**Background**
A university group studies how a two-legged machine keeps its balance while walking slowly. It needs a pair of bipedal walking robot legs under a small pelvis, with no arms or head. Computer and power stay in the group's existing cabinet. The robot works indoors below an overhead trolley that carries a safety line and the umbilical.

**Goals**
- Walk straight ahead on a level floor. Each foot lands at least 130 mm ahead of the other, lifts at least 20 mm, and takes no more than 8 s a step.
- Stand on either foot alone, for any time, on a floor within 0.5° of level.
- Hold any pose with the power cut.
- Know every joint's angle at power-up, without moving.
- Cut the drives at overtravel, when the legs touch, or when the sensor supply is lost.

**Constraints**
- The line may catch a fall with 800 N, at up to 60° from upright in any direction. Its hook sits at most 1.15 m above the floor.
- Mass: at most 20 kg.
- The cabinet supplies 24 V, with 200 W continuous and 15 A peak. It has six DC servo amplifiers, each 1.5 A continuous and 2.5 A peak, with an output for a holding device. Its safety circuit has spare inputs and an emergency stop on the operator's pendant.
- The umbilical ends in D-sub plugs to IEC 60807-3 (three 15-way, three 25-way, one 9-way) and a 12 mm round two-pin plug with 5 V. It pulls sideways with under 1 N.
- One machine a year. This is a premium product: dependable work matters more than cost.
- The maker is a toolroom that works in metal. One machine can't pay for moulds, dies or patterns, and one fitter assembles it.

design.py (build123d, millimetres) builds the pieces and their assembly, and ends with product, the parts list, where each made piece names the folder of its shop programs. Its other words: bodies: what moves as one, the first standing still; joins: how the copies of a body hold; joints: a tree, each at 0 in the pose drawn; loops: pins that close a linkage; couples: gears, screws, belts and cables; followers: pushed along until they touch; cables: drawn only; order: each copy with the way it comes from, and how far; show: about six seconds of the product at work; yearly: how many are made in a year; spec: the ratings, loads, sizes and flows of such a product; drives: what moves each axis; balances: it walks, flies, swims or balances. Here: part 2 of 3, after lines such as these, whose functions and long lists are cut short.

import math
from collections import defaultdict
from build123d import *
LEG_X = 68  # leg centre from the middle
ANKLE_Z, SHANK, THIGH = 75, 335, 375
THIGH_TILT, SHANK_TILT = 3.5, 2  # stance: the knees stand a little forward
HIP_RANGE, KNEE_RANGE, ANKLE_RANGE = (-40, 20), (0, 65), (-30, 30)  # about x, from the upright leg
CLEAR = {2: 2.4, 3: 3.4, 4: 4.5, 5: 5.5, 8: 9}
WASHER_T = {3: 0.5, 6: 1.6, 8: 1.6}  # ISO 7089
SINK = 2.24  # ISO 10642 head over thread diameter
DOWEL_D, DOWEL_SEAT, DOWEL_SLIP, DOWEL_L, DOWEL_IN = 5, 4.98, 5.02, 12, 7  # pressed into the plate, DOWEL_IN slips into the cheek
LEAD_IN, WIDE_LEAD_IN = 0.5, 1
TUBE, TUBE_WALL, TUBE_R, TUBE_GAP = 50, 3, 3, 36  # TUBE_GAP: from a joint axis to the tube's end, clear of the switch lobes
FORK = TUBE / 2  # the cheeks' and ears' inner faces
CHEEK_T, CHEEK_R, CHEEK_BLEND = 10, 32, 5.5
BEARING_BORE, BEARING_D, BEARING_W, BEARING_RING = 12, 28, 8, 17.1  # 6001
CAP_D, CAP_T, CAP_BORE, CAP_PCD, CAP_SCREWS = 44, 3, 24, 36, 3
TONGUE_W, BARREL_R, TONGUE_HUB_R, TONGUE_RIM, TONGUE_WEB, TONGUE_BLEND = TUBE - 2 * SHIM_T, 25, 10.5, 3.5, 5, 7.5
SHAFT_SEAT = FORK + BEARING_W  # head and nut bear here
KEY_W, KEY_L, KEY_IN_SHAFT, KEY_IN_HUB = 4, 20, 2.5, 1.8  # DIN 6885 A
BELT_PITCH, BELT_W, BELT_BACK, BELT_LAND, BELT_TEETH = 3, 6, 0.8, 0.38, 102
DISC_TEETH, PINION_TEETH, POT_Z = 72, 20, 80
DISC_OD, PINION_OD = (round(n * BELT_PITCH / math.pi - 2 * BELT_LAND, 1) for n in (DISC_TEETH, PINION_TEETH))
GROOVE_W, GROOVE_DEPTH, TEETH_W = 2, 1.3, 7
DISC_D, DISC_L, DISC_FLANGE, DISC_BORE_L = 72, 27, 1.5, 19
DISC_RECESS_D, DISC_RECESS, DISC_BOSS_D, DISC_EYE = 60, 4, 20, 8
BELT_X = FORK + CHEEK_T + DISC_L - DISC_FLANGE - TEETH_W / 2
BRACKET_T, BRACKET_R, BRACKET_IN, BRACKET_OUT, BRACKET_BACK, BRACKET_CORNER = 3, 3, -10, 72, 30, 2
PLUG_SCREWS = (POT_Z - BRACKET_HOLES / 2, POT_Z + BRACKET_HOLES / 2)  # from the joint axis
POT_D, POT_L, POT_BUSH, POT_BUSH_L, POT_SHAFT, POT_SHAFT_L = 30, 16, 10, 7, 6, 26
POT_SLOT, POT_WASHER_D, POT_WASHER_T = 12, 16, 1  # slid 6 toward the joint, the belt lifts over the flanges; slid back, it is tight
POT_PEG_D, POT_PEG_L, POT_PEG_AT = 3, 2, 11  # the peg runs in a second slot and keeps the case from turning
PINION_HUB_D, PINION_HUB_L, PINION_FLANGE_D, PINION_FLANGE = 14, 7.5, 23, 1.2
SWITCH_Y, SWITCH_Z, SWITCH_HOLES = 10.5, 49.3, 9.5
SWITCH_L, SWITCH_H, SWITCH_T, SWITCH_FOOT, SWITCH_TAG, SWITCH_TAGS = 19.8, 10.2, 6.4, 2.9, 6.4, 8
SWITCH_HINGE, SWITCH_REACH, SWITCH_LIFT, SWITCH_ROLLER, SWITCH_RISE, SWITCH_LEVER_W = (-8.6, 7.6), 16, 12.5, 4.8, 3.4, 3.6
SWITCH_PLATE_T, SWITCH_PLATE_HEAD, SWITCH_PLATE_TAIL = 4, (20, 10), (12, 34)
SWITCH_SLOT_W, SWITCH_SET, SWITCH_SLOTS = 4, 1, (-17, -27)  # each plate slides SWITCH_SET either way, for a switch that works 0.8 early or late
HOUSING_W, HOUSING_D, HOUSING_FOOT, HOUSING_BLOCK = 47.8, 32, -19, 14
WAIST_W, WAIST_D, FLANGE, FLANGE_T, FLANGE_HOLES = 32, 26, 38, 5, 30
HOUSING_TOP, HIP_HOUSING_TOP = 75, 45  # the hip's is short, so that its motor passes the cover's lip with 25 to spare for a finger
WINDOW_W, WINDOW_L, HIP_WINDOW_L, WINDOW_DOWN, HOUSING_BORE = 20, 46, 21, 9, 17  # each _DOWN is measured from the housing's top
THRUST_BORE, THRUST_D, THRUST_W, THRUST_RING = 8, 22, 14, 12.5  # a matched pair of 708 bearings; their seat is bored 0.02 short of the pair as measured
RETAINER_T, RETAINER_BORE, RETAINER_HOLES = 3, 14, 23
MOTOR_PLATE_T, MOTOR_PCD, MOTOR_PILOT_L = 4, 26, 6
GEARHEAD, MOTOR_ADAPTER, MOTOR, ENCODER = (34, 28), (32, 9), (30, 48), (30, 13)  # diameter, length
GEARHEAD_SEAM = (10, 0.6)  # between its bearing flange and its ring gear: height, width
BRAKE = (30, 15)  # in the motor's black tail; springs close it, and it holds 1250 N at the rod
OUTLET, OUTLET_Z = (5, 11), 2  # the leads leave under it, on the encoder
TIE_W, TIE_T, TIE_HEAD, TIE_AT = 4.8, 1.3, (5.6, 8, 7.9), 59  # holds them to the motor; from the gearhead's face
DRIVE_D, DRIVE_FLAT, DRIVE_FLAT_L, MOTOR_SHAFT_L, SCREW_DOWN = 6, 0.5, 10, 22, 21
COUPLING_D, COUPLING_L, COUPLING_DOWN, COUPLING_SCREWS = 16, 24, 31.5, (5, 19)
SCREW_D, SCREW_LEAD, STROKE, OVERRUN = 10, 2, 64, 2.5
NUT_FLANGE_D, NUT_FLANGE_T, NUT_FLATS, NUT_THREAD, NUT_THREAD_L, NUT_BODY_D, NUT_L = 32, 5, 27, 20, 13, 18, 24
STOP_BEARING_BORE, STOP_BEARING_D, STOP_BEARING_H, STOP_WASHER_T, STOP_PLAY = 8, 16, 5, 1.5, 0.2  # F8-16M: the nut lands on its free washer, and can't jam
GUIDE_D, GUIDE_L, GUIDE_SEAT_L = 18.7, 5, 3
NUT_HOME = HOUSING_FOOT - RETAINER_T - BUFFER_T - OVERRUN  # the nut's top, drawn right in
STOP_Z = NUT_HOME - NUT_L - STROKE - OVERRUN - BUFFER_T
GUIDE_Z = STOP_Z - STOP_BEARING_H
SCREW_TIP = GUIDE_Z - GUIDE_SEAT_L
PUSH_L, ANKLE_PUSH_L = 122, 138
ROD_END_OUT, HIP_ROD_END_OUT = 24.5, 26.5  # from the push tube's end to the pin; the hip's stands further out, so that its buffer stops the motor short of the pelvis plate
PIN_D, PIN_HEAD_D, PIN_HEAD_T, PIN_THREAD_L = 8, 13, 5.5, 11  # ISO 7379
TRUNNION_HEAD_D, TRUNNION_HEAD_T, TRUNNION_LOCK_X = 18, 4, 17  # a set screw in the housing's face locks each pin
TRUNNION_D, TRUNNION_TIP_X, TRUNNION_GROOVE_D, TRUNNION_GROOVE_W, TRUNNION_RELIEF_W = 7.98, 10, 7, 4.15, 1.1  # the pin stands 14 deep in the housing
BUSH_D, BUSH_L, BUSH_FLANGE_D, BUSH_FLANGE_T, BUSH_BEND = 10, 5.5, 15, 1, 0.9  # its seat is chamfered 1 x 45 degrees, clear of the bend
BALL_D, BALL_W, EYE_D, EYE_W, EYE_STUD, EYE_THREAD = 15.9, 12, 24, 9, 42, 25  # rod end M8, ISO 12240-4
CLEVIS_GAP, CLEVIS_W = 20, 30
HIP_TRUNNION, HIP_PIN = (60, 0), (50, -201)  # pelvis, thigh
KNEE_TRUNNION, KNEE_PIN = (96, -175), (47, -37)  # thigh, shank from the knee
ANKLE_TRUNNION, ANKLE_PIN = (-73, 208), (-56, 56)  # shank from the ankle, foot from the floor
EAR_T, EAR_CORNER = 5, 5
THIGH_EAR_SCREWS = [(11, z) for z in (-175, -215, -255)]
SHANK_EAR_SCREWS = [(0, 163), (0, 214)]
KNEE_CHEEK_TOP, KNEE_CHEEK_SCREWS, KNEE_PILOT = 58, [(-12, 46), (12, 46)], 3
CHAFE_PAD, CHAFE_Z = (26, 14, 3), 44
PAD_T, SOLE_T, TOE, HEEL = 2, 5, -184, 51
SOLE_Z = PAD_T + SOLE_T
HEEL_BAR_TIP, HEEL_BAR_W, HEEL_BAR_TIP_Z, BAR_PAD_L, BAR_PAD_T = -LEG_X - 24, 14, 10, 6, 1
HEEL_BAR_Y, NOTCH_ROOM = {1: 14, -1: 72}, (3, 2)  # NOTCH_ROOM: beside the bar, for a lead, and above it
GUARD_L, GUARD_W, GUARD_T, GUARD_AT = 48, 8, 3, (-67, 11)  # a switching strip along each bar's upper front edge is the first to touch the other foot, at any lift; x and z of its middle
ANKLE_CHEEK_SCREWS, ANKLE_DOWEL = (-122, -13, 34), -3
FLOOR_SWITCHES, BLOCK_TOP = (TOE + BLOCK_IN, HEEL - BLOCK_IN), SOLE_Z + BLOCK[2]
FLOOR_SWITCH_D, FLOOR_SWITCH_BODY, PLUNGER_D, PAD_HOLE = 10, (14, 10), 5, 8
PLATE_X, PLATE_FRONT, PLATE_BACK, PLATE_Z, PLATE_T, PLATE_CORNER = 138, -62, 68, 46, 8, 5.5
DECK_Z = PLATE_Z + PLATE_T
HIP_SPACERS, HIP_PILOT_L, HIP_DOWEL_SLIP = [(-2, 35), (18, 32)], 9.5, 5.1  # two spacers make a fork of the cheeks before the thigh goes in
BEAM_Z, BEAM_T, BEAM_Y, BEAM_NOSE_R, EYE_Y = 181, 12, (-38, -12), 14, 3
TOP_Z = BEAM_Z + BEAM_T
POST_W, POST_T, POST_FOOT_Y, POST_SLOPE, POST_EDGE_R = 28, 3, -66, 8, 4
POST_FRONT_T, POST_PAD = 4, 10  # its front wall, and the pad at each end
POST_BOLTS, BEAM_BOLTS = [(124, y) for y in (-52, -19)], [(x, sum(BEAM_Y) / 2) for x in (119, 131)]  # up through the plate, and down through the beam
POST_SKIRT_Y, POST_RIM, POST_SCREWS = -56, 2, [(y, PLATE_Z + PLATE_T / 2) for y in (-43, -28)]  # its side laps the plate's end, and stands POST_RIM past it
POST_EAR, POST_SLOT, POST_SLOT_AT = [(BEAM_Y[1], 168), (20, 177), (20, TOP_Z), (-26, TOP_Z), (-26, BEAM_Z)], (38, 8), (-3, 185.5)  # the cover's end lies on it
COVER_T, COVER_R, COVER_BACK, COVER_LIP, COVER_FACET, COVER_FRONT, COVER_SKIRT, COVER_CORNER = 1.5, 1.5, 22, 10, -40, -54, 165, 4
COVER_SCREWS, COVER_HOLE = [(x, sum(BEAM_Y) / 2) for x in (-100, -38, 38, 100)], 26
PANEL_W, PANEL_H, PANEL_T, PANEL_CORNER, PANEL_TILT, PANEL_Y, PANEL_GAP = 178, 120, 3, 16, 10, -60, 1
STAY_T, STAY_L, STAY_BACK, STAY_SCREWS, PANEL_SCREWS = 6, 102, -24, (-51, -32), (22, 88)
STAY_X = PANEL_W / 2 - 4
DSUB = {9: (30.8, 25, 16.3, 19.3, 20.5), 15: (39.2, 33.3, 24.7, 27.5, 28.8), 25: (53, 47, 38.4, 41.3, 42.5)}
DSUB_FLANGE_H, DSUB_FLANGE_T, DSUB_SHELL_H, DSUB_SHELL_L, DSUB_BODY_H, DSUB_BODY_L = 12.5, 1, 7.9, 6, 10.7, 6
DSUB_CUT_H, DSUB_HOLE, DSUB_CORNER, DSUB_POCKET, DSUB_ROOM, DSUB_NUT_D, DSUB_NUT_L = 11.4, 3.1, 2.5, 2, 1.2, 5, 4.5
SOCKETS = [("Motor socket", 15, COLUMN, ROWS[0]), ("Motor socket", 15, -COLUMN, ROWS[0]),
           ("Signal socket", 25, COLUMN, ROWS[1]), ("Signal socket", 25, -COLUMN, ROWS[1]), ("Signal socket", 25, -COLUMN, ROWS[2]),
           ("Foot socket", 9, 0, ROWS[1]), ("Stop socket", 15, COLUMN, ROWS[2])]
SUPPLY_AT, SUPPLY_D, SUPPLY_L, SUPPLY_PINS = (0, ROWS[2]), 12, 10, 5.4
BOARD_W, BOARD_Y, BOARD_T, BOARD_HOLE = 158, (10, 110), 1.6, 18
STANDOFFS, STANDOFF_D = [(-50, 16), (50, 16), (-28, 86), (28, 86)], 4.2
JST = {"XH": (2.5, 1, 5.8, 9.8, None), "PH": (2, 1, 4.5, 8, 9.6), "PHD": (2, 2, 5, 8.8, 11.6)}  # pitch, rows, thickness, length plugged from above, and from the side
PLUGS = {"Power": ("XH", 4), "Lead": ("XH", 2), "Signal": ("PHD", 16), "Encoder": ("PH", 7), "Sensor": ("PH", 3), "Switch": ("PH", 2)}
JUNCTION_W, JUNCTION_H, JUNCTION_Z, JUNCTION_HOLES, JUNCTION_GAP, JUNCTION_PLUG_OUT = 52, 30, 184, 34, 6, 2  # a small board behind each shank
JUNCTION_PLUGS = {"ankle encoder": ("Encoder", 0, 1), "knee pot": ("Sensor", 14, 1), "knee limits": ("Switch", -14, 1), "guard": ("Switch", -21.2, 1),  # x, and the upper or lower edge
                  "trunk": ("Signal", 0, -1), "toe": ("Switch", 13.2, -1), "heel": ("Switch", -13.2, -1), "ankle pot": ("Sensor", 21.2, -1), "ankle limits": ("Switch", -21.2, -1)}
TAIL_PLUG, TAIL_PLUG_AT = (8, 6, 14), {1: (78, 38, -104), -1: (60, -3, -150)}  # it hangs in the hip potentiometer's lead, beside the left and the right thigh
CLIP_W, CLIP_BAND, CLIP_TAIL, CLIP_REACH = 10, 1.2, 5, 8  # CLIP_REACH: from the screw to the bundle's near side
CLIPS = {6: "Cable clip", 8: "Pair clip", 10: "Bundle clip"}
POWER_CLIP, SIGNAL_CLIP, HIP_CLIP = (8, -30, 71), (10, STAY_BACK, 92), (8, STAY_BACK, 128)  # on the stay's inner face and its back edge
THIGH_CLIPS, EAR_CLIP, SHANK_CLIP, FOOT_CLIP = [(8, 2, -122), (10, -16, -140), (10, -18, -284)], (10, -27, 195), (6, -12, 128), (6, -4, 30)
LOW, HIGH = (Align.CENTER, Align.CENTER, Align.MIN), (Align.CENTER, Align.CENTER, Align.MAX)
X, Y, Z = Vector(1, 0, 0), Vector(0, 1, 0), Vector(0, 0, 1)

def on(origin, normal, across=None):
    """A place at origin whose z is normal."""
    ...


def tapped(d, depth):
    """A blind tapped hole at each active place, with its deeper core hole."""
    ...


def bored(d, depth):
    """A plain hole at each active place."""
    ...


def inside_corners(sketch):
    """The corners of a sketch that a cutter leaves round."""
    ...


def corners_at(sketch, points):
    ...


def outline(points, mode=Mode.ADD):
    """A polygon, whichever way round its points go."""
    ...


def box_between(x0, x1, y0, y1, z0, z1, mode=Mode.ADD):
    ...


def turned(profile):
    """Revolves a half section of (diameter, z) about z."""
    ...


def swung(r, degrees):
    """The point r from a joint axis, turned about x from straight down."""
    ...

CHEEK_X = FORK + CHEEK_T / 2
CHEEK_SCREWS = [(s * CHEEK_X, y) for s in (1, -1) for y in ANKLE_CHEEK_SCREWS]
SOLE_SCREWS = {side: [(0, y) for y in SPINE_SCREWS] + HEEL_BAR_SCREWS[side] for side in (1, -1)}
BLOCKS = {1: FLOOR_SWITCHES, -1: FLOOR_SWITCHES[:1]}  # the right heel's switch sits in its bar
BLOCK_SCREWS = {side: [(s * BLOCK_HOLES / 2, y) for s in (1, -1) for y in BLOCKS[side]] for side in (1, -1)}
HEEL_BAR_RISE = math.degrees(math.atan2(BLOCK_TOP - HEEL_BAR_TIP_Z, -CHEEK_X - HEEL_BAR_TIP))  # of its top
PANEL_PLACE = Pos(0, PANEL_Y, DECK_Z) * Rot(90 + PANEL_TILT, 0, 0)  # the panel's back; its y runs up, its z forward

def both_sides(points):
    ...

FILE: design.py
def make_top_beam():
    with BuildPart() as beam:
        with BuildSketch(Plane.XY.offset(BEAM_Z)) as plan:
            with Locations((0, sum(BEAM_Y) / 2)):
                Rectangle(2 * PLATE_X, BEAM_Y[1] - BEAM_Y[0])
            with Locations((0, EYE_Y - 10)):
                SlotCenterToCenter(20, 2 * BEAM_NOSE_R, rotation=90)
            fillet(inside_corners(plan), BEAM_NOSE_R - 4)
            with Locations((0, EYE_Y)):
                Circle(CLEAR[8] / 2, mode=Mode.SUBTRACT)
            with Locations(*COVER_SCREWS):
                Circle(3 / 2, mode=Mode.SUBTRACT)
        extrude(amount=BEAM_T)
        with Locations(*[(x, y, TOP_Z) for x, y in both_sides(BEAM_BOLTS)]):
            CounterSinkHole(CLEAR[5] / 2, SINK * 5 / 2, counter_sink_angle=90)
    return beam.part


def post_front(z, behind=0):
    """The point at height z on a post's sloping front, or behind it."""
    return POST_FOOT_Y + behind + (z - DECK_Z) * math.tan(math.radians(POST_SLOPE)), z


def make_post_left():
    """An angle with a pad at each end, in one piece, so that both of its walls are fixed to plate and beam."""
    back, rim, pads = BEAM_Y[1], PLATE_Z - POST_RIM, (DECK_Z + POST_PAD, BEAM_Z - POST_PAD)
    with BuildPart() as post:
        with BuildSketch(Plane.YZ.offset(PLATE_X)) as side:
            skirt = [(POST_SKIRT_Y, DECK_Z), (POST_SKIRT_Y, rim), (back, rim)]
            outline([post_front(BEAM_Z), post_front(DECK_Z), *skirt, *POST_EAR])
            fillet(corners_at(side, skirt[1:] + POST_EAR[1:4]), POST_EDGE_R)
            fillet(inside_corners(side), CHEEK_BLEND)
            with Locations(POST_SLOT_AT):
                SlotOverall(*POST_SLOT, mode=Mode.SUBTRACT)
            with Locations(*POST_SCREWS):
                Circle(CLEAR[4] / 2, mode=Mode.SUBTRACT)
        extrude(amount=POST_T)
        with BuildSketch(Plane.YZ.offset(PLATE_X)) as front:
            outline([post_front(BEAM_Z), post_front(DECK_Z), (back, DECK_Z), (back, pads[0]), *[post_front(z, POST_FRONT_T) for z in pads], (back, pads[1]), (back, BEAM_Z)])
            fillet(inside_corners(front), CHEEK_BLEND)
        extrude(amount=POST_T - POST_W)
        fillet(post.edges().group_by(Axis.X)[-1].sort_by(SortBy.LENGTH)[-1], POST_EDGE_R)
        with Locations(*[on((*at, DECK_Z), -Z) for at in POST_BOLTS], *[on((*at, BEAM_Z), Z) for at in BEAM_BOLTS]):
            bored(5, POST_PAD)
    return post.part


def make_post_right():
    with BuildPart() as post:
        add(make_post_left())
        mirror(about=Plane.YZ, mode=Mode.REPLACE)
    return post.part


COVER_TOP = TOP_Z + COVER_T
COVER_LINE = [(COVER_BACK, COVER_TOP - COVER_LIP), (COVER_BACK, COVER_TOP), (COVER_FACET, COVER_TOP),
              (COVER_FRONT, COVER_TOP + COVER_FRONT - COVER_FACET), (COVER_FRONT, COVER_SKIRT)]  # its outside


def make_top_cover():
    mitre = COVER_T * math.tan(math.radians(22.5))
    inner = [(y + dy, z + dz) for (y, z), (dy, dz) in zip(COVER_LINE, [(-COVER_T, 0), (-COVER_T, -COVER_T), (mitre, -COVER_T), (COVER_T, -mitre), (COVER_T, 0)])]
    with BuildPart() as cover:
        with BuildSketch(Plane.YZ) as section:
            outline(COVER_LINE + inner[::-1])
            fillet(corners_at(section, inner[1:4]), COVER_R)
            fillet(corners_at(section, COVER_LINE[1:4]), COVER_R + COVER_T)
        extrude(amount=PLATE_X + POST_T, both=True)
        fillet([edge for edge in cover.edges().filter_by(Axis.Y) if edge.center().Z < TOP_Z - COVER_R], COVER_CORNER)
        with Locations(*[(x, y, COVER_TOP) for x, y in COVER_SCREWS]):
            bored(CLEAR[3], COVER_T)
        with Locations((0, EYE_Y, COVER_TOP)):
            bored(COVER_HOLE, COVER_T)
    return cover.part


JACK_POSTS = [(x + s * DSUB[ways][1] / 2, y) for _, ways, x, y in SOCKETS for s in (1, -1)]
PANEL_HOLES = [(s * STAY_X, y) for s in (1, -1) for y in PANEL_SCREWS]


def d_shape(width, height, corner=2, mode=Mode.ADD):
    """The outline of a D-sub, with its sides at 10 degrees."""
    with BuildSketch() as shape:
        Trapezoid(width + 2 * corner * (1 / math.tan(math.radians(40)) - 1), height, 80, rotation=180)
        fillet(shape.vertices(), corner)
    add(shape.sketch, mode=mode)


def make_panel():
    with BuildPart() as panel:
        with BuildSketch() as face:
            outline([(-PANEL_W / 2, PANEL_GAP), (PANEL_W / 2, PANEL_GAP), (PANEL_W / 2, PANEL_H), (-PANEL_W / 2, PANEL_H)])
            chamfer(face.vertices().group_by(Axis.Y)[-1], PANEL_CORNER)
            for _, ways, x, y in SOCKETS:
                with Locations((x, y)):
                    d_shape(DSUB[ways][4], DSUB_CUT_H, DSUB_CORNER, Mode.SUBTRACT)
            for d, points in ((SUPPLY_D + 0.3, [SUPPLY_AT]), (DSUB_HOLE, JACK_POSTS), (CLEAR[3], PANEL_HOLES), (STANDOFF_D, STANDOFFS)):
                with Locations(*points):
                    Circle(d / 2, mode=Mode.SUBTRACT)
        extrude(amount=PANEL_T)
        with BuildSketch():
            for _, ways, x, y in SOCKETS:
                with Locations((x, y)):
                    RectangleRounded(DSUB[ways][0] + DSUB_ROOM, DSUB_FLANGE_H + DSUB_ROOM, DSUB_CORNER)
        extrude(amount=DSUB_POCKET, mode=Mode.SUBTRACT)
    return panel.part


def up_the_panel(length):
    point = (PANEL_PLACE * Pos(0, length, 0)).position
    return point.Y, point.Z


STAY = [up_the_panel(0), (STAY_BACK, DECK_Z), (STAY_BACK, up_the_panel(STAY_L)[1]), up_the_panel(STAY_L)]
STAY_TAPS = [((y, DECK_Z), (0, -1)) for y in STAY_SCREWS] + [(up_the_panel(v), swung(1, PANEL_TILT - 90)) for v in PANEL_SCREWS]  # mouth, way out


def make_panel_stay():
    """A flat plate; its x and y are the pelvis's y and z."""
    with BuildPart() as stay:
        with BuildSketch():
            outline(STAY)
            with Locations(POWER_CLIP[1:]):
                Circle(3 / 2, mode=Mode.SUBTRACT)
        extrude(amount=STAY_T)
        with Locations(*[on((*clip[1:], STAY_T / 2), X) for clip in (SIGNAL_CLIP, HIP_CLIP)]):
            tapped(3, 6)
        with Locations(*[on((*mouth, STAY_T / 2), (*way, 0)) for mouth, way in STAY_TAPS]):
            tapped(3, 9)
    return stay.part


def make_board():
    """Seen from its parts side, which faces back."""
    with BuildPart() as board:
        with BuildSketch():
            with Locations((0, sum(BOARD_Y) / 2)):
                RectangleRounded(BOARD_W, BOARD_Y[1] - BOARD_Y[0], 2)
            with Locations(SUPPLY_AT):
                Circle(BOARD_HOLE / 2, mode=Mode.SUBTRACT)
            with Locations(*STANDOFFS):
                Circle(3.2 / 2, mode=Mode.SUBTRACT)
        extrude(amount=BOARD_T)
    return board.part


# ---- Bought parts

def make_ring(bore, outside, length):
    with BuildPart() as ring:
        Cylinder(outside / 2, length, align=LOW)
        Hole(bore / 2)
    return ring.part


def make_screw(standard, d, length):
    key = {"ISO4762": {2: 1.5, 3: 2.5, 4: 3, 5: 4}, "ISO4026": {3: 1.5, 4: 2}}.get(standard, {3: 2, 4: 2.5, 5: 3})[d]
    head = {"ISO4762": [(1.5 * d + 1 - 0.2 * (d == 2), 0), (1.5 * d + 1 - 0.2 * (d == 2), 0.9 * d), (1.4 * d + 0.7, d)],
            "ISO7380": [(1.9 * d, 0), (1.9 * d, 0.08 * d), (1.65 * d, 0.28 * d), (1.25 * d, 0.45 * d), (0.8 * d, 0.55 * d)],
            "ISO7380-2": [(2.36 * d, 0), (2.36 * d, 0.2 * d), (1.7 * d, 0.2 * d), (1.25 * d, 0.45 * d), (0.8 * d, 0.55 * d)],
            "ISO10642": [(SINK * d, 0)], "ISO4026": [(d, 0)]}[standard]
    neck = {"ISO10642": [(d, (1 - SINK) * d / 2)], "ISO4026": []}.get(standard, [(d, 0)])
    with BuildPart() as screw:
        turned([(0, -length), (0.76 * d, -length), (d, 0.12 * d - length), *neck, *head, (0, head[-1][1])])
        with BuildSketch(Plane.XY.offset(head[-1][1])):
            RegularPolygon(key / 2, 6, major_radius=False)
        extrude(amount=-0.45 * d, mode=Mode.SUBTRACT)
    return screw.part


def make_nut(d, flats, height, collar=0):
    with BuildPart() as nut:
        with BuildSketch():
            RegularPolygon(flats / 2, 6, major_radius=False)
        extrude(amount=height)
        Cylinder(0.46 * flats, height + collar, align=LOW)
        Hole(d / 2)
    return nut.part


def make_dowel():
    with BuildPart() as dowel:
        Cylinder(DOWEL_D / 2, DOWEL_L, align=LOW)
        chamfer(dowel.edges().filter_by(GeomType.CIRCLE), LEAD_IN)
    return dowel.part


def make_key():
    with BuildPart() as key:
        with BuildSketch():
            SlotOverall(KEY_L, KEY_W)
        extrude(amount=KEY_W)
    return key.part


def make_outer_ring(ring, outside, width):
    """A bearing's outer ring with its balls and sunken seals."""
    shield = outside - (outside - ring) / 3
    with BuildPart() as outer:
        turned([(ring + 0.6, 0.3), (shield, 0.3), (shield, 0), (outside, 0), (outside, width), (shield, width), (shield, width - 0.3), (ring + 0.6, width - 0.3)])
    return outer.part


def make_shoulder_screw(length):
    """ISO 7379, 8 mm with M6; the shoulder ends at z = 0."""
    top = length + PIN_HEAD_T
    with BuildPart() as screw:
        turned([(0, -PIN_THREAD_L), (4.8, -PIN_THREAD_L), (6, 0.6 - PIN_THREAD_L), (6, -2.6), (4.6, -2.6), (4.6, 0), (PIN_D - 0.5, 0), (PIN_D - 0.03, 0.25),
                (PIN_D - 0.03, length), (PIN_HEAD_D, length), (PIN_HEAD_D, top - LEAD_IN), (PIN_HEAD_D - 1, top), (0, top)])
        with BuildSketch(Plane.XY.offset(top)):
            RegularPolygon(2, 6, major_radius=False)
        extrude(amount=-3.3, mode=Mode.SUBTRACT)
    return screw.part


def make_trunnion_bush():
    end = BUSH_FLANGE_T - BUSH_L
    with BuildPart() as bush:
        turned([(PIN_D + 0.02, end), (BUSH_D - 0.4, end), (BUSH_D, end + 0.6), (BUSH_D, 0), (BUSH_FLANGE_D, 0), (BUSH_FLANGE_D, BUSH_FLANGE_T), (PIN_D + 0.02, BUSH_FLANGE_T)])
        fillet(bush.edges().filter_by(GeomType.CIRCLE).filter_by_position(Axis.Z, 0, 0).sort_by(SortBy.RADIUS)[0], BUSH_BEND)
    return bush.part


def make_rod_end():
    with BuildPart() as body:
        Cylinder(EYE_D / 2, EYE_W, rotation=(0, 90, 0))
        chamfer(body.edges().filter_by(GeomType.CIRCLE), 1)
        turned([(0, -EYE_STUD), (6.4, -EYE_STUD), (8, 1 - EYE_STUD), (8, EYE_THREAD - EYE_STUD), (EYE_W - 0.4, -EYE_D / 2), (EYE_W - 0.4, -BALL_D / 2 - 2), (0, -BALL_D / 2 - 2)])
        Sphere(BALL_D / 2 + 0.03, rotation=(0, 90, 0), mode=Mode.SUBTRACT)
    return body.part


def make_rod_end_ball():
    with BuildPart() as ball:
        Sphere(BALL_D / 2)
        Box(BALL_D + 1, BALL_D + 1, BALL_W, mode=Mode.INTERSECT)
        Hole(PIN_D / 2)
    return ball.part


JOURNAL_TOP = HOUSING_FOOT + THRUST_W + 11


def make_ball_screw(housing_top=HOUSING_TOP):
    top, shoulder, journal = housing_top - SCREW_DOWN, STOP_Z + STOP_PLAY, STOP_BEARING_BORE - 0.04
    with BuildPart() as screw:
        turned([(0, SCREW_TIP), (journal - 2 * LEAD_IN, SCREW_TIP), (journal, SCREW_TIP + LEAD_IN), (journal, shoulder), (SCREW_D, shoulder), (SCREW_D, HOUSING_FOOT),
                (THRUST_BORE, HOUSING_FOOT), (THRUST_BORE, JOURNAL_TOP), (DRIVE_D, JOURNAL_TOP), (DRIVE_D, top - LEAD_IN), (DRIVE_D - 2 * LEAD_IN, top), (0, top)])
        for s in (1, -1):  # two flats: a spanner holds the screw by them, and the coupling's set screw bears on one
            box_between(-DRIVE_D, DRIVE_D, s * (DRIVE_D / 2 - DRIVE_FLAT), s * DRIVE_D, top - DRIVE_FLAT_L, top, Mode.SUBTRACT)
        with Locations(on((0, 0, SCREW_TIP), -Z)):
            bored(4, 10)
    return screw.part


def make_ball_nut():
    with BuildPart() as nut:
        Cylinder(NUT_FLANGE_D / 2, NUT_FLANGE_T, align=HIGH)
        Box(NUT_FLATS, NUT_FLANGE_D + 1, 2 * NUT_L, mode=Mode.INTERSECT)
        Cylinder(NUT_THREAD / 2, NUT_FLANGE_T + NUT_THREAD_L, align=HIGH)
        Cylinder(NUT_BODY_D / 2, NUT_L, align=HIGH)
        Hole(SCREW_D / 2 + 0.05)
    return nut.part


def make_coupling():
    with BuildPart() as coupling:
        Cylinder(COUPLING_D / 2, COUPLING_L, align=LOW)
        chamfer(coupling.edges().filter_by(GeomType.CIRCLE), LEAD_IN)
        Hole(DRIVE_D / 2)
        with BuildSketch(*[Plane.XY.offset(COUPLING_L / 2 + z) for z in (-3.25, -1.25, 0.75, 2.75)]):  # its flexing cuts
            Circle(COUPLING_D)
            Circle(COUPLING_D / 2 - 2, mode=Mode.SUBTRACT)
        extrude(amount=0.5, mode=Mode.SUBTRACT)
        with Locations(*[on((0, -COUPLING_D / 2, z), -Y) for z in COUPLING_SCREWS]):
            bored(3, COUPLING_D / 2)
    return coupling.part


def make_gearhead():
    with BuildPart() as head:
        Cylinder(GEARHEAD[0] / 2, GEARHEAD[1], align=LOW)
        Cylinder(HOUSING_BORE / 2 - 0.015, MOTOR_PILOT_L, align=HIGH)
        chamfer(head.edges().filter_by(GeomType.CIRCLE).sort_by(Axis.Z)[0], LEAD_IN)
        with BuildSketch(Plane.XY.offset(GEARHEAD_SEAM[0])):
            Circle(GEARHEAD[0])
            Circle(GEARHEAD[0] / 2 - GEARHEAD_SEAM[1], mode=Mode.SUBTRACT)
        extrude(amount=GEARHEAD_SEAM[1], mode=Mode.SUBTRACT)
        Cylinder(DRIVE_D / 2 + 0.05, 2 * MOTOR_PILOT_L + 2, mode=Mode.SUBTRACT)
        with PolarLocations(MOTOR_PCD / 2, 4):
            Cylinder(3 / 2, 7, align=LOW, mode=Mode.SUBTRACT)
    return head.part


def make_motor_shaft():
    with BuildPart() as shaft:
        with Locations((0, 0, -MOTOR_SHAFT_L)):
            Cylinder(DRIVE_D / 2, MOTOR_SHAFT_L + MOTOR_PILOT_L + 0.9, align=LOW)
        box_between(-DRIVE_D, DRIVE_D, DRIVE_FLAT - DRIVE_D / 2, -DRIVE_D, -MOTOR_SHAFT_L, DRIVE_FLAT_L - MOTOR_SHAFT_L, Mode.SUBTRACT)
    return shaft.part


def make_can(d, length, outlet=False):
    """A section of the gearmotor; the encoder has the outlet for its own lead, and for that of motor and brake."""
    with BuildPart() as can:
        Cylinder(d / 2, length, align=LOW)
        chamfer(can.edges().filter_by(GeomType.CIRCLE), LEAD_IN)
        if outlet:
            box_between(0, d / 2 + OUTLET[0], -OUTLET[1] / 2, OUTLET[1] / 2, OUTLET_Z, length - OUTLET_Z)
    return can.part


def make_potentiometer():
    """Its mounting face is z = 0, its bush points down, its lugs along x."""
    with BuildPart() as pot:
        turned([(POT_SHAFT + 0.1, -POT_BUSH_L), (POT_BUSH, -POT_BUSH_L), (POT_BUSH, 0), (POT_D, 0), (POT_D, POT_L - 1), (POT_D - 2, POT_L), (POT_D - 8, POT_L),
                (POT_D - 8, POT_L - 1), (8, POT_L - 1), (8, POT_L), (0, POT_L), (0, 2), (POT_SHAFT + 0.1, 2)])
        with Locations((0, 0, POT_L / 2)):
            with PolarLocations(POT_D / 2 + 1, 3, start_angle=-20, angular_range=40, endpoint=True):
                Box(5, 2, 0.6)
        with Locations((POT_PEG_AT, 0)):
            Cylinder(POT_PEG_D / 2, POT_PEG_L, align=HIGH)
    return pot.part


def make_pot_shaft():
    with BuildPart() as shaft:
        with Locations((0, 0, 1.9)):
            Cylinder(POT_SHAFT / 2, POT_SHAFT_L + 1.9, align=HIGH)
        box_between(POT_SHAFT / 2 - DRIVE_FLAT, POT_SHAFT, -POT_SHAFT, POT_SHAFT, -POT_SHAFT_L, DRIVE_FLAT_L - POT_SHAFT_L, Mode.SUBTRACT)
    return shaft.part


PINION_SCREW_Z = -TEETH_W / 2 - PINION_FLANGE - PINION_HUB_L / 2


def make_pinion():
    """The belt's middle is z = 0."""
    with BuildPart() as pulley:
        with BuildSketch():
            Circle(PINION_OD / 2)
            with PolarLocations(PINION_OD / 2 - GROOVE_DEPTH + GROOVE_W, PINION_TEETH):
                SlotOverall(2 * GROOVE_W, GROOVE_W - 0.2, mode=Mode.SUBTRACT)
        extrude(amount=TEETH_W / 2, both=True)
        with Locations(*[(0, 0, s * (TEETH_W + PINION_FLANGE) / 2) for s in (1, -1)]):
            Cylinder(PINION_FLANGE_D / 2, PINION_FLANGE)
        with Locations((0, 0, PINION_SCREW_Z)):
            Cylinder(PINION_HUB_D / 2, PINION_HUB_L)
        Hole(POT_SHAFT / 2)
        with Locations(on((PINION_HUB_D / 2, 0, PINION_SCREW_Z), X)):
            bored(3, PINION_HUB_D / 2)
    return pulley.part


def band(large, small, apart, thickness):
    """A closed band round two radii, the large one at the origin and the small one down -x."""
    lean = math.asin((large - small) / apart)
    with BuildSketch() as shape:
        for out, mode in ((thickness, Mode.ADD), (0, Mode.SUBTRACT)):
            near, far = [[(x - r * math.sin(lean), s * r * math.cos(lean)) for s in (1, -1)] for x, r in ((0, large + out), (-apart, small + out))]
            with BuildLine():
                ThreePointArc(near[1], (large + out, 0), near[0])
                Line(near[0], far[0])
                ThreePointArc(far[0], (-apart - small - out, 0), far[1])
                Line(far[1], near[1])
            make_face(mode=mode)
    return shape.sketch


def make_belt():
    """Round the disc and the pinion."""
    with BuildPart() as belt:
        extrude(band(DISC_OD / 2, PINION_OD / 2, POT_Z, BELT_LAND + BELT_BACK), amount=BELT_W / 2, both=True)
    return belt.part


def make_cable_tie():
    """Round a motor and its two leads."""
    with BuildPart() as tie:
        extrude(band(MOTOR[0] / 2, OUTLET[0], MOTOR[0] / 2, TIE_T), amount=TIE_W / 2, both=True)
        with Locations((MOTOR[0] / 2 + TIE_HEAD[0] / 2, 0)):
            Box(*TIE_HEAD)
    return tie.part


def make_limit_switch():
    """The origin lies between its fixing holes, in the middle of its thickness."""
    with BuildPart() as case:
        with Locations((0, SWITCH_H / 2 - SWITCH_FOOT)):
            Box(SWITCH_L, SWITCH_H, SWITCH_T)
        with Locations(*[(x, -SWITCH_FOOT - SWITCH_TAG / 2) for x in (-SWITCH_TAGS, 0.8, SWITCH_TAGS)]):
            Box(0.5, SWITCH_TAG, 3.2)
        with GridLocations(SWITCH_HOLES, 0, 2, 1):
            Cylinder(2.35 / 2, SWITCH_T, mode=Mode.SUBTRACT)
        with Locations(SWITCH_HINGE):
            Cylinder(0.65, SWITCH_LEVER_W + 0.2, mode=Mode.SUBTRACT)
    return case.part


def make_switch_lever():
    with BuildPart() as lever:
        with Locations(Location((*SWITCH_HINGE, 0), (0, 0, SWITCH_LIFT))):
            Cylinder(0.6, SWITCH_LEVER_W)
            with Locations((SWITCH_REACH / 2, 0)):
                Box(SWITCH_REACH, 0.3, SWITCH_LEVER_W)
            with Locations((SWITCH_REACH, SWITCH_RISE / 2)):
                Box(2, SWITCH_RISE + 0.3, SWITCH_LEVER_W)
            with Locations((SWITCH_REACH, SWITCH_RISE)):
                Cylinder(SWITCH_ROLLER / 2, SWITCH_LEVER_W - 0.6)
    return lever.part


def make_floor_switch():
    """Its head seats at z = 0."""
    reach = BLOCK_TOP
    with BuildPart() as switch:
        with BuildSketch():
            RegularPolygon(7, 6, major_radius=False, rotation=30)
        extrude(amount=4)
        with Locations((0, 0, 5)):
            Cylinder(FLOOR_SWITCH_BODY[0] / 2, FLOOR_SWITCH_BODY[1] - 5, align=LOW)
        Cylinder(FLOOR_SWITCH_D / 2, 5, align=LOW)
        Cylinder(FLOOR_SWITCH_D / 2, reach - PAD_T - 1, align=HIGH)
        Cylinder(PLUNGER_D / 2, reach, align=HIGH)
    return switch.part


def make_guard_strip():
    """Its sticky back is y = 0."""
    with BuildPart() as strip:
        Box(GUARD_L, GUARD_T, GUARD_W, align=(Align.CENTER, Align.MAX, Align.CENTER))
        fillet(strip.edges().filter_by(Axis.X).group_by(Axis.Y)[0], GUARD_T / 2)
    return strip.part


def make_dsub(ways):
    """The front of its flange is z = 0; its body stands on the board."""
    flange, holes, shell, body, _ = DSUB[ways]
    with BuildPart() as socket:
        with BuildSketch():
            RectangleRounded(flange, DSUB_FLANGE_H, 1)
        extrude(amount=-DSUB_FLANGE_T)
        with BuildSketch():
            d_shape(shell, DSUB_SHELL_H)
            d_shape(shell - 1, DSUB_SHELL_H - 1, mode=Mode.SUBTRACT)
        extrude(amount=DSUB_SHELL_L)
        with BuildSketch():
            d_shape(body, DSUB_BODY_H)
        extrude(amount=-DSUB_FLANGE_T - DSUB_BODY_L)
        with GridLocations(holes, 0, 2, 1):
            Cylinder(DSUB_NUT_D / 2, DSUB_NUT_L, align=HIGH)
            bored(3, DSUB_NUT_L)
    return socket.part


def make_dsub_insert(ways):
    with BuildPart() as insert:
        with BuildSketch():
            d_shape(DSUB[ways][2] - 1, DSUB_SHELL_H - 1)
        extrude(amount=DSUB_SHELL_L)
        with BuildSketch(Plane.XY.offset(DSUB_SHELL_L)):
            for y, count in ((1.42, ways // 2 + 1), (-1.42, ways // 2)):
                with Locations((0, y)):
                    with GridLocations(2.77, 0, count, 1):
                        Circle(0.6)
        extrude(amount=-4, mode=Mode.SUBTRACT)
    return insert.part


def make_jack_post():
    with BuildPart() as post:
        with BuildSketch():
            RegularPolygon(4.75 / 2, 6, major_radius=False, rotation=30)
            Circle(1.2, mode=Mode.SUBTRACT)
        extrude(amount=5)
        Cylinder(3 / 2, 5, align=HIGH)
    return post.part


def make_supply_socket():
    """GX12; its flange lies behind the panel at z = 0."""
    with BuildPart() as socket:
        turned([(0, -6.5), (SUPPLY_D, -6.5), (SUPPLY_D, -2), (15, -2), (15, 0), (SUPPLY_D, 0), (SUPPLY_D, 9.5), (9.6, 9.5), (9.6, 1), (0, 1)])
        with Locations((0, 0, -SUPPLY_L)):
            with PolarLocations(SUPPLY_PINS / 2, 2):
                Cylinder(0.5, SUPPLY_L + 7, align=LOW)
    return socket.part


def plug_size(kind, side=False):
    """Across, thickness, and length along the lead."""
    series, ways = PLUGS[kind]
    pitch, rows, thickness, *lengths = JST[series]
    return pitch * (ways / rows + 1), thickness, lengths[side]


def make_plug(kind, side=False):
    """A keyed board header with its plug in it; the lead leaves along z."""
    across, thickness, length = plug_size(kind, side)
    with BuildPart() as plug:
        Box(across, thickness, length - 2, align=LOW)
        Box(across - 1, thickness - 1, length, align=LOW)
    return plug.part


def make_tail_plug():
    """A plug in its socket, between two leads that run along z."""
    across, thickness, length = TAIL_PLUG
    with BuildPart() as plug:
        Box(across - 1, thickness - 1, length)
        Box(across, thickness, length / 2, align=LOW)
    return plug.part


def make_pillar():
    """A hexagon standoff with a stud below z = 0."""
    with BuildPart() as pillar:
        with BuildSketch():
            RegularPolygon(5.5 / 2, 6, major_radius=False)
        extrude(amount=JUNCTION_GAP)
        Cylinder(3 / 2, 6, align=HIGH)
        with Locations((0, 0, JUNCTION_GAP)):
            bored(3, 4.5)
    return pillar.part


def clip_middle(d):
    """The middle of a bundle, from its clip's screw."""
    return -CLIP_REACH - d / 2, CLIP_BAND + d / 2


def make_cable_clip(d):
    """A P-clip; its screw is at the origin and the cables run along y."""
    middle = clip_middle(d)
    with BuildPart() as clip:
        with BuildSketch(Plane.XZ):
            with Locations(middle):
                Circle(d / 2 + CLIP_BAND)
            outline([(middle[0], 0), (CLIP_TAIL, 0), (CLIP_TAIL, 2 * CLIP_BAND), (middle[0], 2 * CLIP_BAND)])
            with Locations(middle):
                Circle(d / 2, mode=Mode.SUBTRACT)
        extrude(amount=CLIP_W / 2, both=True)
        Hole(CLEAR[3] / 2)
    return clip.part


def make_lifting_eye():
    """A swivelling eye, M8, drawn as one solid; its seat is z = 0."""
    with BuildPart() as eye:
        turned([(0, -25), (6.5, -25), (8, -24), (8, 0), (25, 0), (25, 10), (18, 13), (0, 13)])
        with Locations(on((0, 0, 28.5), Y)):
            Torus(17, 4.5)
    return eye.part


# ---- Assembly. Each function places its copies and returns the steps that put them there.

places, bodies = defaultdict(list), defaultdict(list)
order, joins, joints, loops, couples, followers, drives, cables = [], [], [], [], [], [], [], []
ACROSS = Location(Plane.YZ)  # lays a flat plate's x and y on a link's y and z

HIP = (Pos(0, 0, ANKLE_Z) * Rot(SHANK_TILT, 0, 0) * Pos(0, 0, SHANK) * Rot(-SHANK_TILT - THIGH_TILT, 0, 0) * Pos(0, 0, THIGH)).position
PELVIS = Pos(HIP)
PANEL = PELVIS * PANEL_PLACE
JUNCTION_PLACE = on((0, FORK + JUNCTION_GAP, JUNCTION_Z), Y, -X)  # on the shank


def point(frame, at=(0, 0, 0)):
    return [round(v, 3) for v in (frame * Pos(at)).position]


def way(frame, along=Z):
    return [round(v, 5) for v in (frame * Pos(along)).position - frame.position]


def fit(piece, body, *spots):
    """Places copies of a piece on a body and gives their names."""
    names = [f"{piece}-{len(places[piece]) + k + 1}" for k in range(len(spots))]
    places[piece] += spots
    bodies[body] += names
    return names


def put(names, frame=None, along=Z, travel=40):
    return {"put": names, "from": way(frame, along), "travel": travel} if frame else {"put": names}


def add_on(piece, body, *spots, along=Z, travel=40):
    """Places copies that come in along their own z, as screws do."""
    return put(fit(piece, body, *spots), spots[0], along, travel)


def group(name, steps):
    order.append({"group": name, "steps": steps})
    return ["@" + name]


def join(a, b, how):
    joins.extend([first, second, how] for first, second in zip(a, b * len(a) if len(b) == 1 else b))


def bushed(name, plate, body, spot):
    """A plate with its trunnion bush pressed in from the inner side."""
    bush = add_on("Trunnion bush", body, spot, travel=10)
    join(bush["put"], plate, "press")
    return group(name, [put(plate), bush])


def actuator(name, s, base, base_frame, trunnion, link, link_frame, pin, span, tube, come):
    """An actuator between a trunnion on base and a pin on link. Gives its motor parts, the place of its gearhead and the steps that pin it in."""
    pivot, foot = Vector(point(base_frame, (0, *trunnion))), Vector(point(link_frame, (0, *pin)))
    frame, case, rotor, rod = on(pivot, pivot - foot, s * X), f"{name} actuator", f"{name} screw", f"{name} rod"
    top, rod_end_out, housing, ball_screw, trunnion_pin, spacer = (
        (HIP_HOUSING_TOP, HIP_ROD_END_OUT, "Hip actuator housing", "Hip ball screw", "Hip trunnion pin", "Hip rod spacer") if base == "pelvis" else
        (HOUSING_TOP, ROD_END_OUT, "Actuator housing", "Ball screw", "Trunnion pin", "Rod spacer"))
    tube_l = {"Push tube": PUSH_L, "Ankle push tube": ANKLE_PUSH_L}[tube]
    eye_z = -(pivot - foot).length
    nut_z = eye_z + rod_end_out + tube_l + NUT_FLANGE_T
    z = lambda height, turn=0: frame * Pos(0, 0, height) * Rot(turn, 0, 0)
    square = lambda place, pitch: [place * at for at in GridLocations(pitch, pitch, 2, 2)]
    face, open_side = top + MOTOR_PLATE_T, on(pivot, pivot - foot, math.copysign(1, come.Y) * X)

    gearmotor, height = [], face
    for piece, (_, length) in (("Gearhead", GEARHEAD), ("Motor adapter", MOTOR_ADAPTER), ("Motor", MOTOR), ("Brake", BRAKE), ("Encoder", ENCODER)):
        gearmotor, height = gearmotor + fit(piece, case, z(height)), height + length
    shaft, tie = fit("Motor shaft", rotor, z(face)), fit("Cable tie", case, z(face + TIE_AT) * Rot(0, 0, 180))
    join(tie, gearmotor[2:3], "tie")
    motor = group(f"{name} motor", [put(gearmotor + shaft), {"put": tie, "in_place": "tied"}, add_on("Motor plate", case, z(face, 180)),
                                    add_on("Sunk screw M3x10", case, *[z(top, 180) * at for at in PolarLocations(MOTOR_PCD / 2, 4)])])
    screw, nut = fit(ball_screw, rotor, frame), fit("Ball nut", rod, z(nut_z))
    retainer, upper_buffer = fit("Retainer", case, z(HOUSING_FOOT, 180)), add_on("Buffer", case, z(HOUSING_FOOT - RETAINER_T, 180))
    lower_buffer = add_on("Buffer", rod, z(nut_z - NUT_L, 180), travel=90)
    join(upper_buffer["put"] + lower_buffer["put"], retainer + nut, "glue")
    thrust = fit("Screw bearing outer ring", case, z(HOUSING_FOOT)) + fit("Screw bearing inner ring", rotor, z(HOUSING_FOOT))
    stop = fit("Stop bearing", rotor, z(GUIDE_Z)) + fit("Stop bearing washer", f"{name} stop washer", z(STOP_Z, 180))
    eye, ball = fit("Rod end", rod, z(eye_z, 180)), fit("Rod end ball", link, z(eye_z) * on((0, 0, 0), X))
    spacers = [add_on(spacer, link, z(eye_z) * on((t * BALL_W / 2, 0, 0), t * X)) for t in (1, -1)]
    join([step["put"][0] for step in spacers], ball, "glue")
    unit = group(name + " drive", [
        put(screw + nut),
        put(group(f"{name} retainer", [put(retainer), upper_buffer]), frame, Z, 90),
        put(thrust, frame, Z, 90),
        add_on("Bearing nut M8x1", rotor, z(HOUSING_FOOT + THRUST_W), travel=70),
        lower_buffer,
        put(stop, frame, -Z),
        add_on("Guide bush", rotor, z(GUIDE_Z), along=-Z),
        add_on("Button screw M4x10", rotor, z(GUIDE_Z - GUIDE_L, 180)),
        add_on(housing, case, open_side, travel=90),
        add_on("Sunk screw M3x10", case, *square(z(HOUSING_FOOT - RETAINER_T, 180), RETAINER_HOLES), travel=12),
        add_on("Coupling", rotor, z(top - COUPLING_DOWN)),
        put(motor, frame),
        add_on("Cap screw M3x8", case, *square(z(face), FLANGE_HOLES), travel=12),
        add_on("Set screw M3x5", rotor, *[frame * on((0, DRIVE_FLAT - DRIVE_D / 2 - 5, top - COUPLING_DOWN + h), -Y) for h in COUPLING_SCREWS]),
        add_on(tube, rod, z(nut_z - NUT_FLANGE_T), along=-Z, travel=130),
        put(group(f"{name} rod end", [put(eye + ball), *spacers, add_on("Thin nut M8", rod, z(eye_z + rod_end_out - 4))]), frame, -Z)])
    steps = [put(unit, base_frame, come, 150),
             *[add_on(trunnion_pin, case, frame * on((t * TRUNNION_TIP_X, 0, 0), t * X), travel=30) for t in (1, -1)],
             add_on("Set screw M4x12", case, *[open_side * on((t * TRUNNION_LOCK_X, TRUNNION_GROOVE_D / 2 + 12, 0), Y) for t in (1, -1)], travel=20),
             add_on(f"Rod pin 8x{span}", link, z(eye_z) * on((-span / 2, 0, 0), X), travel=span + 15),
             add_on("Washer M6", link, z(eye_z) * on((-span / 2, 0, 0), -X), travel=15),
             add_on("Lock nut M6", link, z(eye_z) * on((-span / 2 - WASHER_T[6], 0, 0), -X), travel=15)]

    drawn = NUT_HOME - nut_z
    joints.extend([{"name": f"{name} trunnion", "type": "hinge", "on": base, "moves": case, "at": point(frame), "axis": [1, 0, 0]},
                   {"name": f"{name} stroke", "type": "slide", "on": case, "moves": rod, "at": point(z(nut_z)), "axis": way(frame, -Z),
                    "range": [round(-drawn - OVERRUN, 2), round(STROKE - drawn + OVERRUN, 2)]},
                   {"name": f"{name} screw", "type": "hinge", "on": case, "moves": rotor, "at": point(z(HOUSING_FOOT)), "axis": way(frame)},
                   {"name": f"{name} stop washer", "type": "hinge", "on": rotor, "moves": f"{name} stop washer", "at": point(z(STOP_Z)), "axis": way(frame)}])
    loops.append({"between": [rod, link], "at": point(z(eye_z)), "axis": [1, 0, 0]})
    couples.append({"follows": f"{name} screw", "drive": f"{name} stroke", "ratio": 360 / SCREW_LEAD, "between": screw + nut, "unit": True})
    return gearmotor[:1] + shaft, z(face), steps


def limit_switches(name, s, link, frame):
    """Two switches on the tube's outer face, each on its own slotted plate; frame is the tongue's."""
    levers, steps = [], []
    for t, end in ((1, "a"), (-1, "b")):
        plate, body = frame * on((s * FORK, t * SWITCH_Y, -SWITCH_Z), s * X, s * Y), f"{name} switch {end}"
        spot = frame * on((s * (FORK + SWITCH_PLATE_T + SWITCH_T / 2), t * SWITCH_Y, -SWITCH_Z), -t * X, -t * Y)
        lever = fit("Limit switch lever", body, spot)
        steps += [add_on("Switch plate", link, plate), add_on("Washer M3", link, *[plate * Pos(0, y, SWITCH_PLATE_T) for y in SWITCH_SLOTS]),
                  add_on("Button screw M3x8", link, *[plate * Pos(0, y, SWITCH_PLATE_T + WASHER_T[3]) for y in SWITCH_SLOTS]),
                  put(fit("Limit switch", link, spot) + lever, frame, s * X),
                  add_on("Cap screw M2x10", link, *[plate * Pos(u * SWITCH_HOLES / 2, 0, SWITCH_PLATE_T + SWITCH_T) for u in (1, -1)])]
        joints.append({"name": body, "type": "hinge", "on": link, "moves": body, "at": point(spot, (*SWITCH_HINGE, 0)), "axis": way(spot, -Z), "range": [0, 10.5]})
        levers.append((body, lever[0]))
    return levers, steps


def plug_screws(piece, link, frame, side, face=FORK):
    """The two screws that hold a tongue in its tube, on its -y or +y side."""
    return add_on(piece, link, *[frame * on((0, side * face, -z), side * Y) for z in PLUG_SCREWS])


def sensor(name, s, link, frame, bracket, side):
    """The potentiometer on its bracket, which lies on the tongue's -y or +y side under the plug's screws."""
    centre, body = frame * Pos(0, 0, -POT_Z), f"{name} sensor"
    out = lambda x, t=1: centre * on((s * x, 0, 0), t * s * X, side * -Y)
    pinion = fit("Sensor pulley", body, out(BELT_X))
    unit = group(body, [put(fit(bracket, link, centre * on((0, 0, 0), -s * side * Z, s * X))),
                        put(fit("Potentiometer", link, out(BRACKET_OUT)) + fit("Potentiometer shaft", body, out(BRACKET_OUT)), centre, s * X),
                        add_on("Potentiometer washer", link, out(BRACKET_OUT - BRACKET_T, -1), travel=28),
                        add_on("Potentiometer nut", link, out(BRACKET_OUT - BRACKET_T - POT_WASHER_T, -1), travel=28),
                        put(pinion, centre, -s * X, 25),
                        add_on("Set screw M3x5", body, out(BELT_X) * on((POT_SHAFT / 2 - DRIVE_FLAT + 5, 0, PINION_SCREW_Z), X))])
    joints.append({"name": body, "type": "hinge", "on": link, "moves": body, "at": point(out(BELT_X)), "axis": [1, 0, 0]})
    return pinion, [put(unit, frame, side * Y, 70), plug_screws("Button screw M5x12", link, frame, side, FORK + BRACKET_T)]


def hinge(name, s, fork, fork_frame, link, frame, bracket, side):
    """Shaft, bearings, cap and disc of one joint; then, once its limit switches are set, its sensor and belt. frame is the tongue's."""
    def at(x, base=frame):
        return base * on((s * x, 0, 0), math.copysign(1, x) * s * X, Z)

    def bearing(x):
        return put(fit("Joint bearing outer ring", fork, at(x, fork_frame)) + fit("Joint bearing inner ring", link, at(x)), frame, s * X, 90)

    def cap_screws(piece, x):
        return add_on(piece, fork, *[at(x, fork_frame) * spot for spot in PolarLocations(CAP_PCD / 2, CAP_SCREWS)])

    face = FORK + CHEEK_T
    shaft = group(f"{name} shaft", [put(fit("Joint shaft", link, frame * on((0, 0, 0), s * X, Y))), bearing(-FORK), add_on("Shim ring", link, at(-TONGUE_W / 2), along=-Z, travel=80),
                                    add_on("Key", link, frame * on((0, BEARING_BORE / 2 - KEY_IN_SHAFT, 0), Y, X), travel=10)])
    disc, belt = add_on("Joint disc", fork, at(face, fork_frame)), fit("Belt", link, at(BELT_X))
    pinion, sensor_steps = sensor(name, s, link, frame, bracket, side)
    couples.append({"follows": f"{name} sensor", "drive": name, "between": pinion + disc["put"], "belt": belt[0]})
    return [put(shaft, frame, -s * X, 90), add_on("Shim ring", link, at(TONGUE_W / 2)), bearing(FORK), add_on("Shaft nut M12x1", link, at(SHAFT_SEAT)),
            add_on("Bearing cap", fork, at(-face, fork_frame)), cap_screws("Cap screw M3x10", -face - CAP_T),
            disc, cap_screws("Cap screw M3x30", face + DISC_L - DISC_RECESS), *sensor_steps, {"put": belt, "in_place": "threaded"}]


def ears(link, frame, piece, screws, trunnion):
    steps = [add_on("Ear spacer", link, *[frame * on((0, *at), X) for at in screws], travel=60)]
    for t in (1, -1):
        ear = fit(piece, link, frame * Pos(t * (FORK + EAR_T / 2) - EAR_T / 2, 0, 0) * ACROSS)
        steps += [put(bushed(f"{link} ear {'ab'[t < 0]}", ear, link, frame * on((t * FORK, *trunnion), -t * X)), frame, t * X),
                  add_on("Flanged screw M5x12", link, *[frame * on((t * (FORK + EAR_T), *at), t * X) for at in screws])]
    return steps


def cable_clip(body, frame, x, clip, normal, tail):
    """A clip on the face at x; tail is the way from its bundle to its screw."""
    spot = frame * on((x, *clip[1:]), normal, tail)
    return [add_on(CLIPS[clip[0]], body, spot), add_on("Button screw M3x6", body, spot * Pos(0, 0, 2 * CLIP_BAND))]


def junction_plug(frame, lead):
    """The place of a plug on the junction of the shank at frame."""
    kind, x, edge = JUNCTION_PLUGS[lead]
    _, thickness, length = plug_size(kind, side=True)
    return frame * JUNCTION_PLACE * on((x, edge * (JUNCTION_H / 2 + JUNCTION_PLUG_OUT - length), BOARD_T + thickness / 2), edge * Y, X)


def junction(body, frame):
    at = lambda z: [frame * JUNCTION_PLACE * Pos(t * JUNCTION_HOLES / 2, 0, z) for t in (1, -1)]
    board = fit("Junction", body, frame * JUNCTION_PLACE)
    plugs = [put(fit(f"{kind} side plug", body, junction_plug(frame, lead)), frame, Y, 10) for lead, (kind, *_) in JUNCTION_PLUGS.items()]
    join([step["put"][0] for step in plugs], board, "solder")
    return [add_on("Pillar", body, *at(-JUNCTION_GAP)), put(group(f"{body} junction", [put(board), *plugs]), frame, Y), add_on("Button screw M3x5", body, *at(BOARD_T))]


def guard_place(s):
    return Pos(s * GUARD_AT[0], HEEL_BAR_Y[s] - HEEL_BAR_W / 2, GUARD_AT[1]) * Rot(0, -s * HEEL_BAR_RISE, 0)


def foot(side, s, frame):
    body = f"{side} foot"
    sole, cheeks = fit(f"Sole {side}", body, frame), fit("Ankle cheek", body, *[frame * Pos(t * CHEEK_X, 0, 0) for t in (1, -1)])
    dowels = add_on("Dowel", body, *[frame * Pos(t * CHEEK_X, ANKLE_DOWEL, SOLE_Z + DOWEL_IN - DOWEL_L) for t in (1, -1)])
    under = frame if s > 0 else frame * Pos(0, 0, PAD_T) * Rot(0, 180, 0)
    pads = fit("Sole pad", body, under) + fit("Heel pad", body, under)
    bar, bar_pad = fit(f"Heel bar {side}", body, frame), add_on("Bar pad", body, frame * Pos(s * (HEEL_BAR_TIP + BAR_PAD_L / 2), HEEL_BAR_Y[s], 0), along=-Z)
    guard = add_on("Guard strip", body, frame * guard_place(s), along=-Y)
    join(dowels["put"], sole, "press")
    join(pads, sole, "glue")
    join(bar_pad["put"] + guard["put"], bar, "glue")
    return cheeks, group(body, [
        put(sole), dowels, add_on("Foot spine", body, frame), put(group(f"{side} bar", [put(bar), bar_pad, guard]), frame), put(cheeks, frame),
        add_on("Sunk screw M5x12", body, *[frame * on((x, y, PAD_T), -Z) for x, y in SOLE_SCREWS[s]]),
        add_on("Sunk screw M5x16", body, *[frame * on((x, y, PAD_T), -Z) for x, y in CHEEK_SCREWS]),
        add_on("Switch block", body, *[frame * Pos(0, y, SOLE_Z) for y in BLOCKS[s]]),
        add_on("Cap screw M3x20", body, *[frame * Pos(x, y, BLOCK_TOP) for x, y in BLOCK_SCREWS[s]]),
        add_on("Floor switch", body, *[frame * Pos(0, y, BLOCK_TOP) for y in FLOOR_SWITCHES]), put(pads, frame, -Z)])


def hip_fork(name, frame):
    """Two bushed cheeks, screwed together on their spacers."""
    cheeks = fit("Hip cheek", "pelvis", *[frame * Pos(t * CHEEK_X, 0, 0) for t in (1, -1)])
    first, second = (bushed(f"{name} cheek {'ab'[t < 0]}", [cheek], "pelvis", frame * on((t * FORK, *HIP_TRUNNION), -t * X)) for cheek, t in zip(cheeks, (1, -1)))
    screws = lambda t: add_on("Flanged screw M5x12", "pelvis", *[frame * on((t * (FORK + CHEEK_T), *at), t * X) for at in HIP_SPACERS])
    return cheeks, group(f"{name} fork", [put(first), add_on("Hip spacer", "pelvis", *[frame * on((0, *at), -X) for at in HIP_SPACERS]), screws(1),
                                          put(second, frame, -X), screws(-1)])


def leg(side, s):
    """One leg with its hip fork and all three actuators, ready to bolt under the pelvis. s is +1 for the left."""
    hip, knee, ankle, thigh, shank, sole = (f"{side} {word}" for word in ("hip", "knee", "ankle", "thigh", "shank", "foot"))
    at_foot, at_pelvis = Pos(s * LEG_X, 0, 0), Pos(s * LEG_X, 0, 0) * PELVIS
    at_shank, at_thigh = at_foot * Pos(0, 0, ANKLE_Z) * Rot(SHANK_TILT, 0, 0), at_pelvis * Rot(-THIGH_TILT, 0, 0)
    at_knee, at_ankle, at_knee_fork = at_shank * Pos(0, 0, SHANK), at_shank * Rot(180, 0, 0), at_thigh * Pos(0, 0, -THIGH)
    axes = [(hip, "pelvis", thigh, at_thigh, HIP_RANGE, -THIGH_TILT, 27, 20), (knee, thigh, shank, at_knee, KNEE_RANGE, THIGH_TILT + SHANK_TILT, 27, 25),
            (ankle, shank, sole, at_ankle, ANKLE_RANGE, -SHANK_TILT, 26, 20)]
    joints.extend({"name": name, "type": "hinge", "on": parent, "moves": child, "at": point(frame), "axis": [1, 0, 0], "range": [a - stance for a in sweep]}
                  for name, parent, child, frame, sweep, stance, _, _ in axes)

    ankle_cheeks, foot_unit = foot(side, s, at_foot)
    (hip_levers, hip_switches), (knee_levers, knee_switches), (ankle_levers, ankle_switches) = (
        limit_switches(name, s, link, frame) for name, link, frame in ((hip, thigh, at_thigh), (knee, shank, at_knee), (ankle, shank, at_ankle)))

    shank_tube, chafe_pad = fit("Shank tube", shank, at_shank), add_on("Chafe pad", shank, at_shank * on((0, -FORK, CHAFE_Z), -Y, X))
    join(chafe_pad["put"], shank_tube, "glue")
    shank_unit = group(shank, [
        put(shank_tube), add_on("Tongue", shank, at_ankle, travel=80), add_on("Knee tongue", shank, at_knee, travel=80),
        plug_screws("Button screw M5x10", shank, at_ankle, 1), plug_screws("Button screw M5x10", shank, at_knee, -1),
        *ankle_switches, *knee_switches, *ears(shank, at_shank, "Shank ear", SHANK_EAR_SCREWS, ANKLE_TRUNNION), chafe_pad, *junction(shank, at_shank)])

    knee_cheeks = [add_on(piece, thigh, at_knee_fork * Pos(t * CHEEK_X, 0, 0), along=t * X) for piece, t in (("Knee cheek left", 1), ("Knee cheek right", -1))]
    thigh_unit = group(thigh, [
        put(fit("Thigh tube", thigh, at_thigh)), add_on("Tongue", thigh, at_thigh, travel=80), plug_screws("Button screw M5x10", thigh, at_thigh, 1),
        *hip_switches, *ears(thigh, at_thigh, "Thigh ear", THIGH_EAR_SCREWS, KNEE_TRUNNION),
        add_on("Knee spacer", thigh, *[at_knee_fork * on((0, *at), X) for at in KNEE_CHEEK_SCREWS], travel=60), *knee_cheeks,
        *[add_on("Button screw M5x16", thigh, *[at_knee_fork * on((t * (FORK + CHEEK_T), *at), t * X) for at in KNEE_CHEEK_SCREWS]) for t in (1, -1)]])

    hip_cheeks, fork_unit = hip_fork(hip, at_pelvis)
    outer = s < 0
    for levers, cheek in ((hip_levers, hip_cheeks[outer]), (knee_levers, knee_cheeks[outer]["put"][0]), (ankle_levers, ankle_cheeks[outer])):
        followers.extend({"joint": joint, "between": [lever, cheek], "toward": -1} for joint, lever in levers)

    steps = [put(foot_unit), put(shank_unit, at_shank, Z, 80), *hinge(ankle, s, sole, at_foot * Pos(0, 0, ANKLE_Z), shank, at_ankle, "Shank bracket", -1),
             put(thigh_unit, at_knee, Z, 80), *hinge(knee, s, thigh, at_knee_fork, shank, at_knee, "Shank bracket", 1),
             put(fork_unit, at_pelvis, Z, 80), *hinge(hip, s, "pelvis", at_pelvis, thigh, at_thigh, "Thigh bracket", -1)]
    units = [actuator(hip, s, "pelvis", at_pelvis, HIP_TRUNNION, thigh, at_thigh, HIP_PIN, TUBE + 2 * EAR_T, "Push tube", Y),
             actuator(knee, s, thigh, at_thigh, KNEE_TRUNNION, shank, at_knee, KNEE_PIN, CLEVIS_W, "Push tube", Y),
             actuator(ankle, s, shank, at_shank, ANKLE_TRUNNION, sole, at_foot, ANKLE_PIN, CLEVIS_W, "Ankle push tube", (Z / 3 - Y).normalized())]
    steps += [step for _, _, pinning in units for step in pinning]
    for body, frame, x, clip, tail in (*[(thigh, at_thigh, FORK, clip, -Y) for clip in THIGH_CLIPS], (shank, at_shank, FORK + EAR_T, EAR_CLIP, -Y),
                                       (shank, at_shank, FORK, SHANK_CLIP, -Y), (sole, at_foot, FORK + CHEEK_T, FOOT_CLIP, Y)):
        steps += cable_clip(body, frame, s * x, clip, s * X, tail)
    x, y, z = TAIL_PLUG_AT[s]
    steps.append(add_on("Tail plug", thigh, at_thigh * Pos(s * x, y, z), along=s * X))
    # 30 W motor, 0.05 N m; 5:1 at 85 %; lead 2 at 90 %: 600 N, peak 1000 N. The lever arm changes with the angle; the shortest stands for all
    drives.extend({"joint": name, "by": motor, "rated": rated, "peak": round(rated * 1000 / 600), "speed": speed, "brake": True}
                  for (name, *_, rated, speed), (motor, _, _) in zip(axes, units))
    harness(s, [("pelvis", PELVIS), (thigh, at_thigh), (shank, at_shank), (sole, at_foot)],
            [(f"{name} actuator", frame) for name, (_, frame, _) in zip((hip, knee, ankle), units)])
    return group(f"{side} leg", steps)
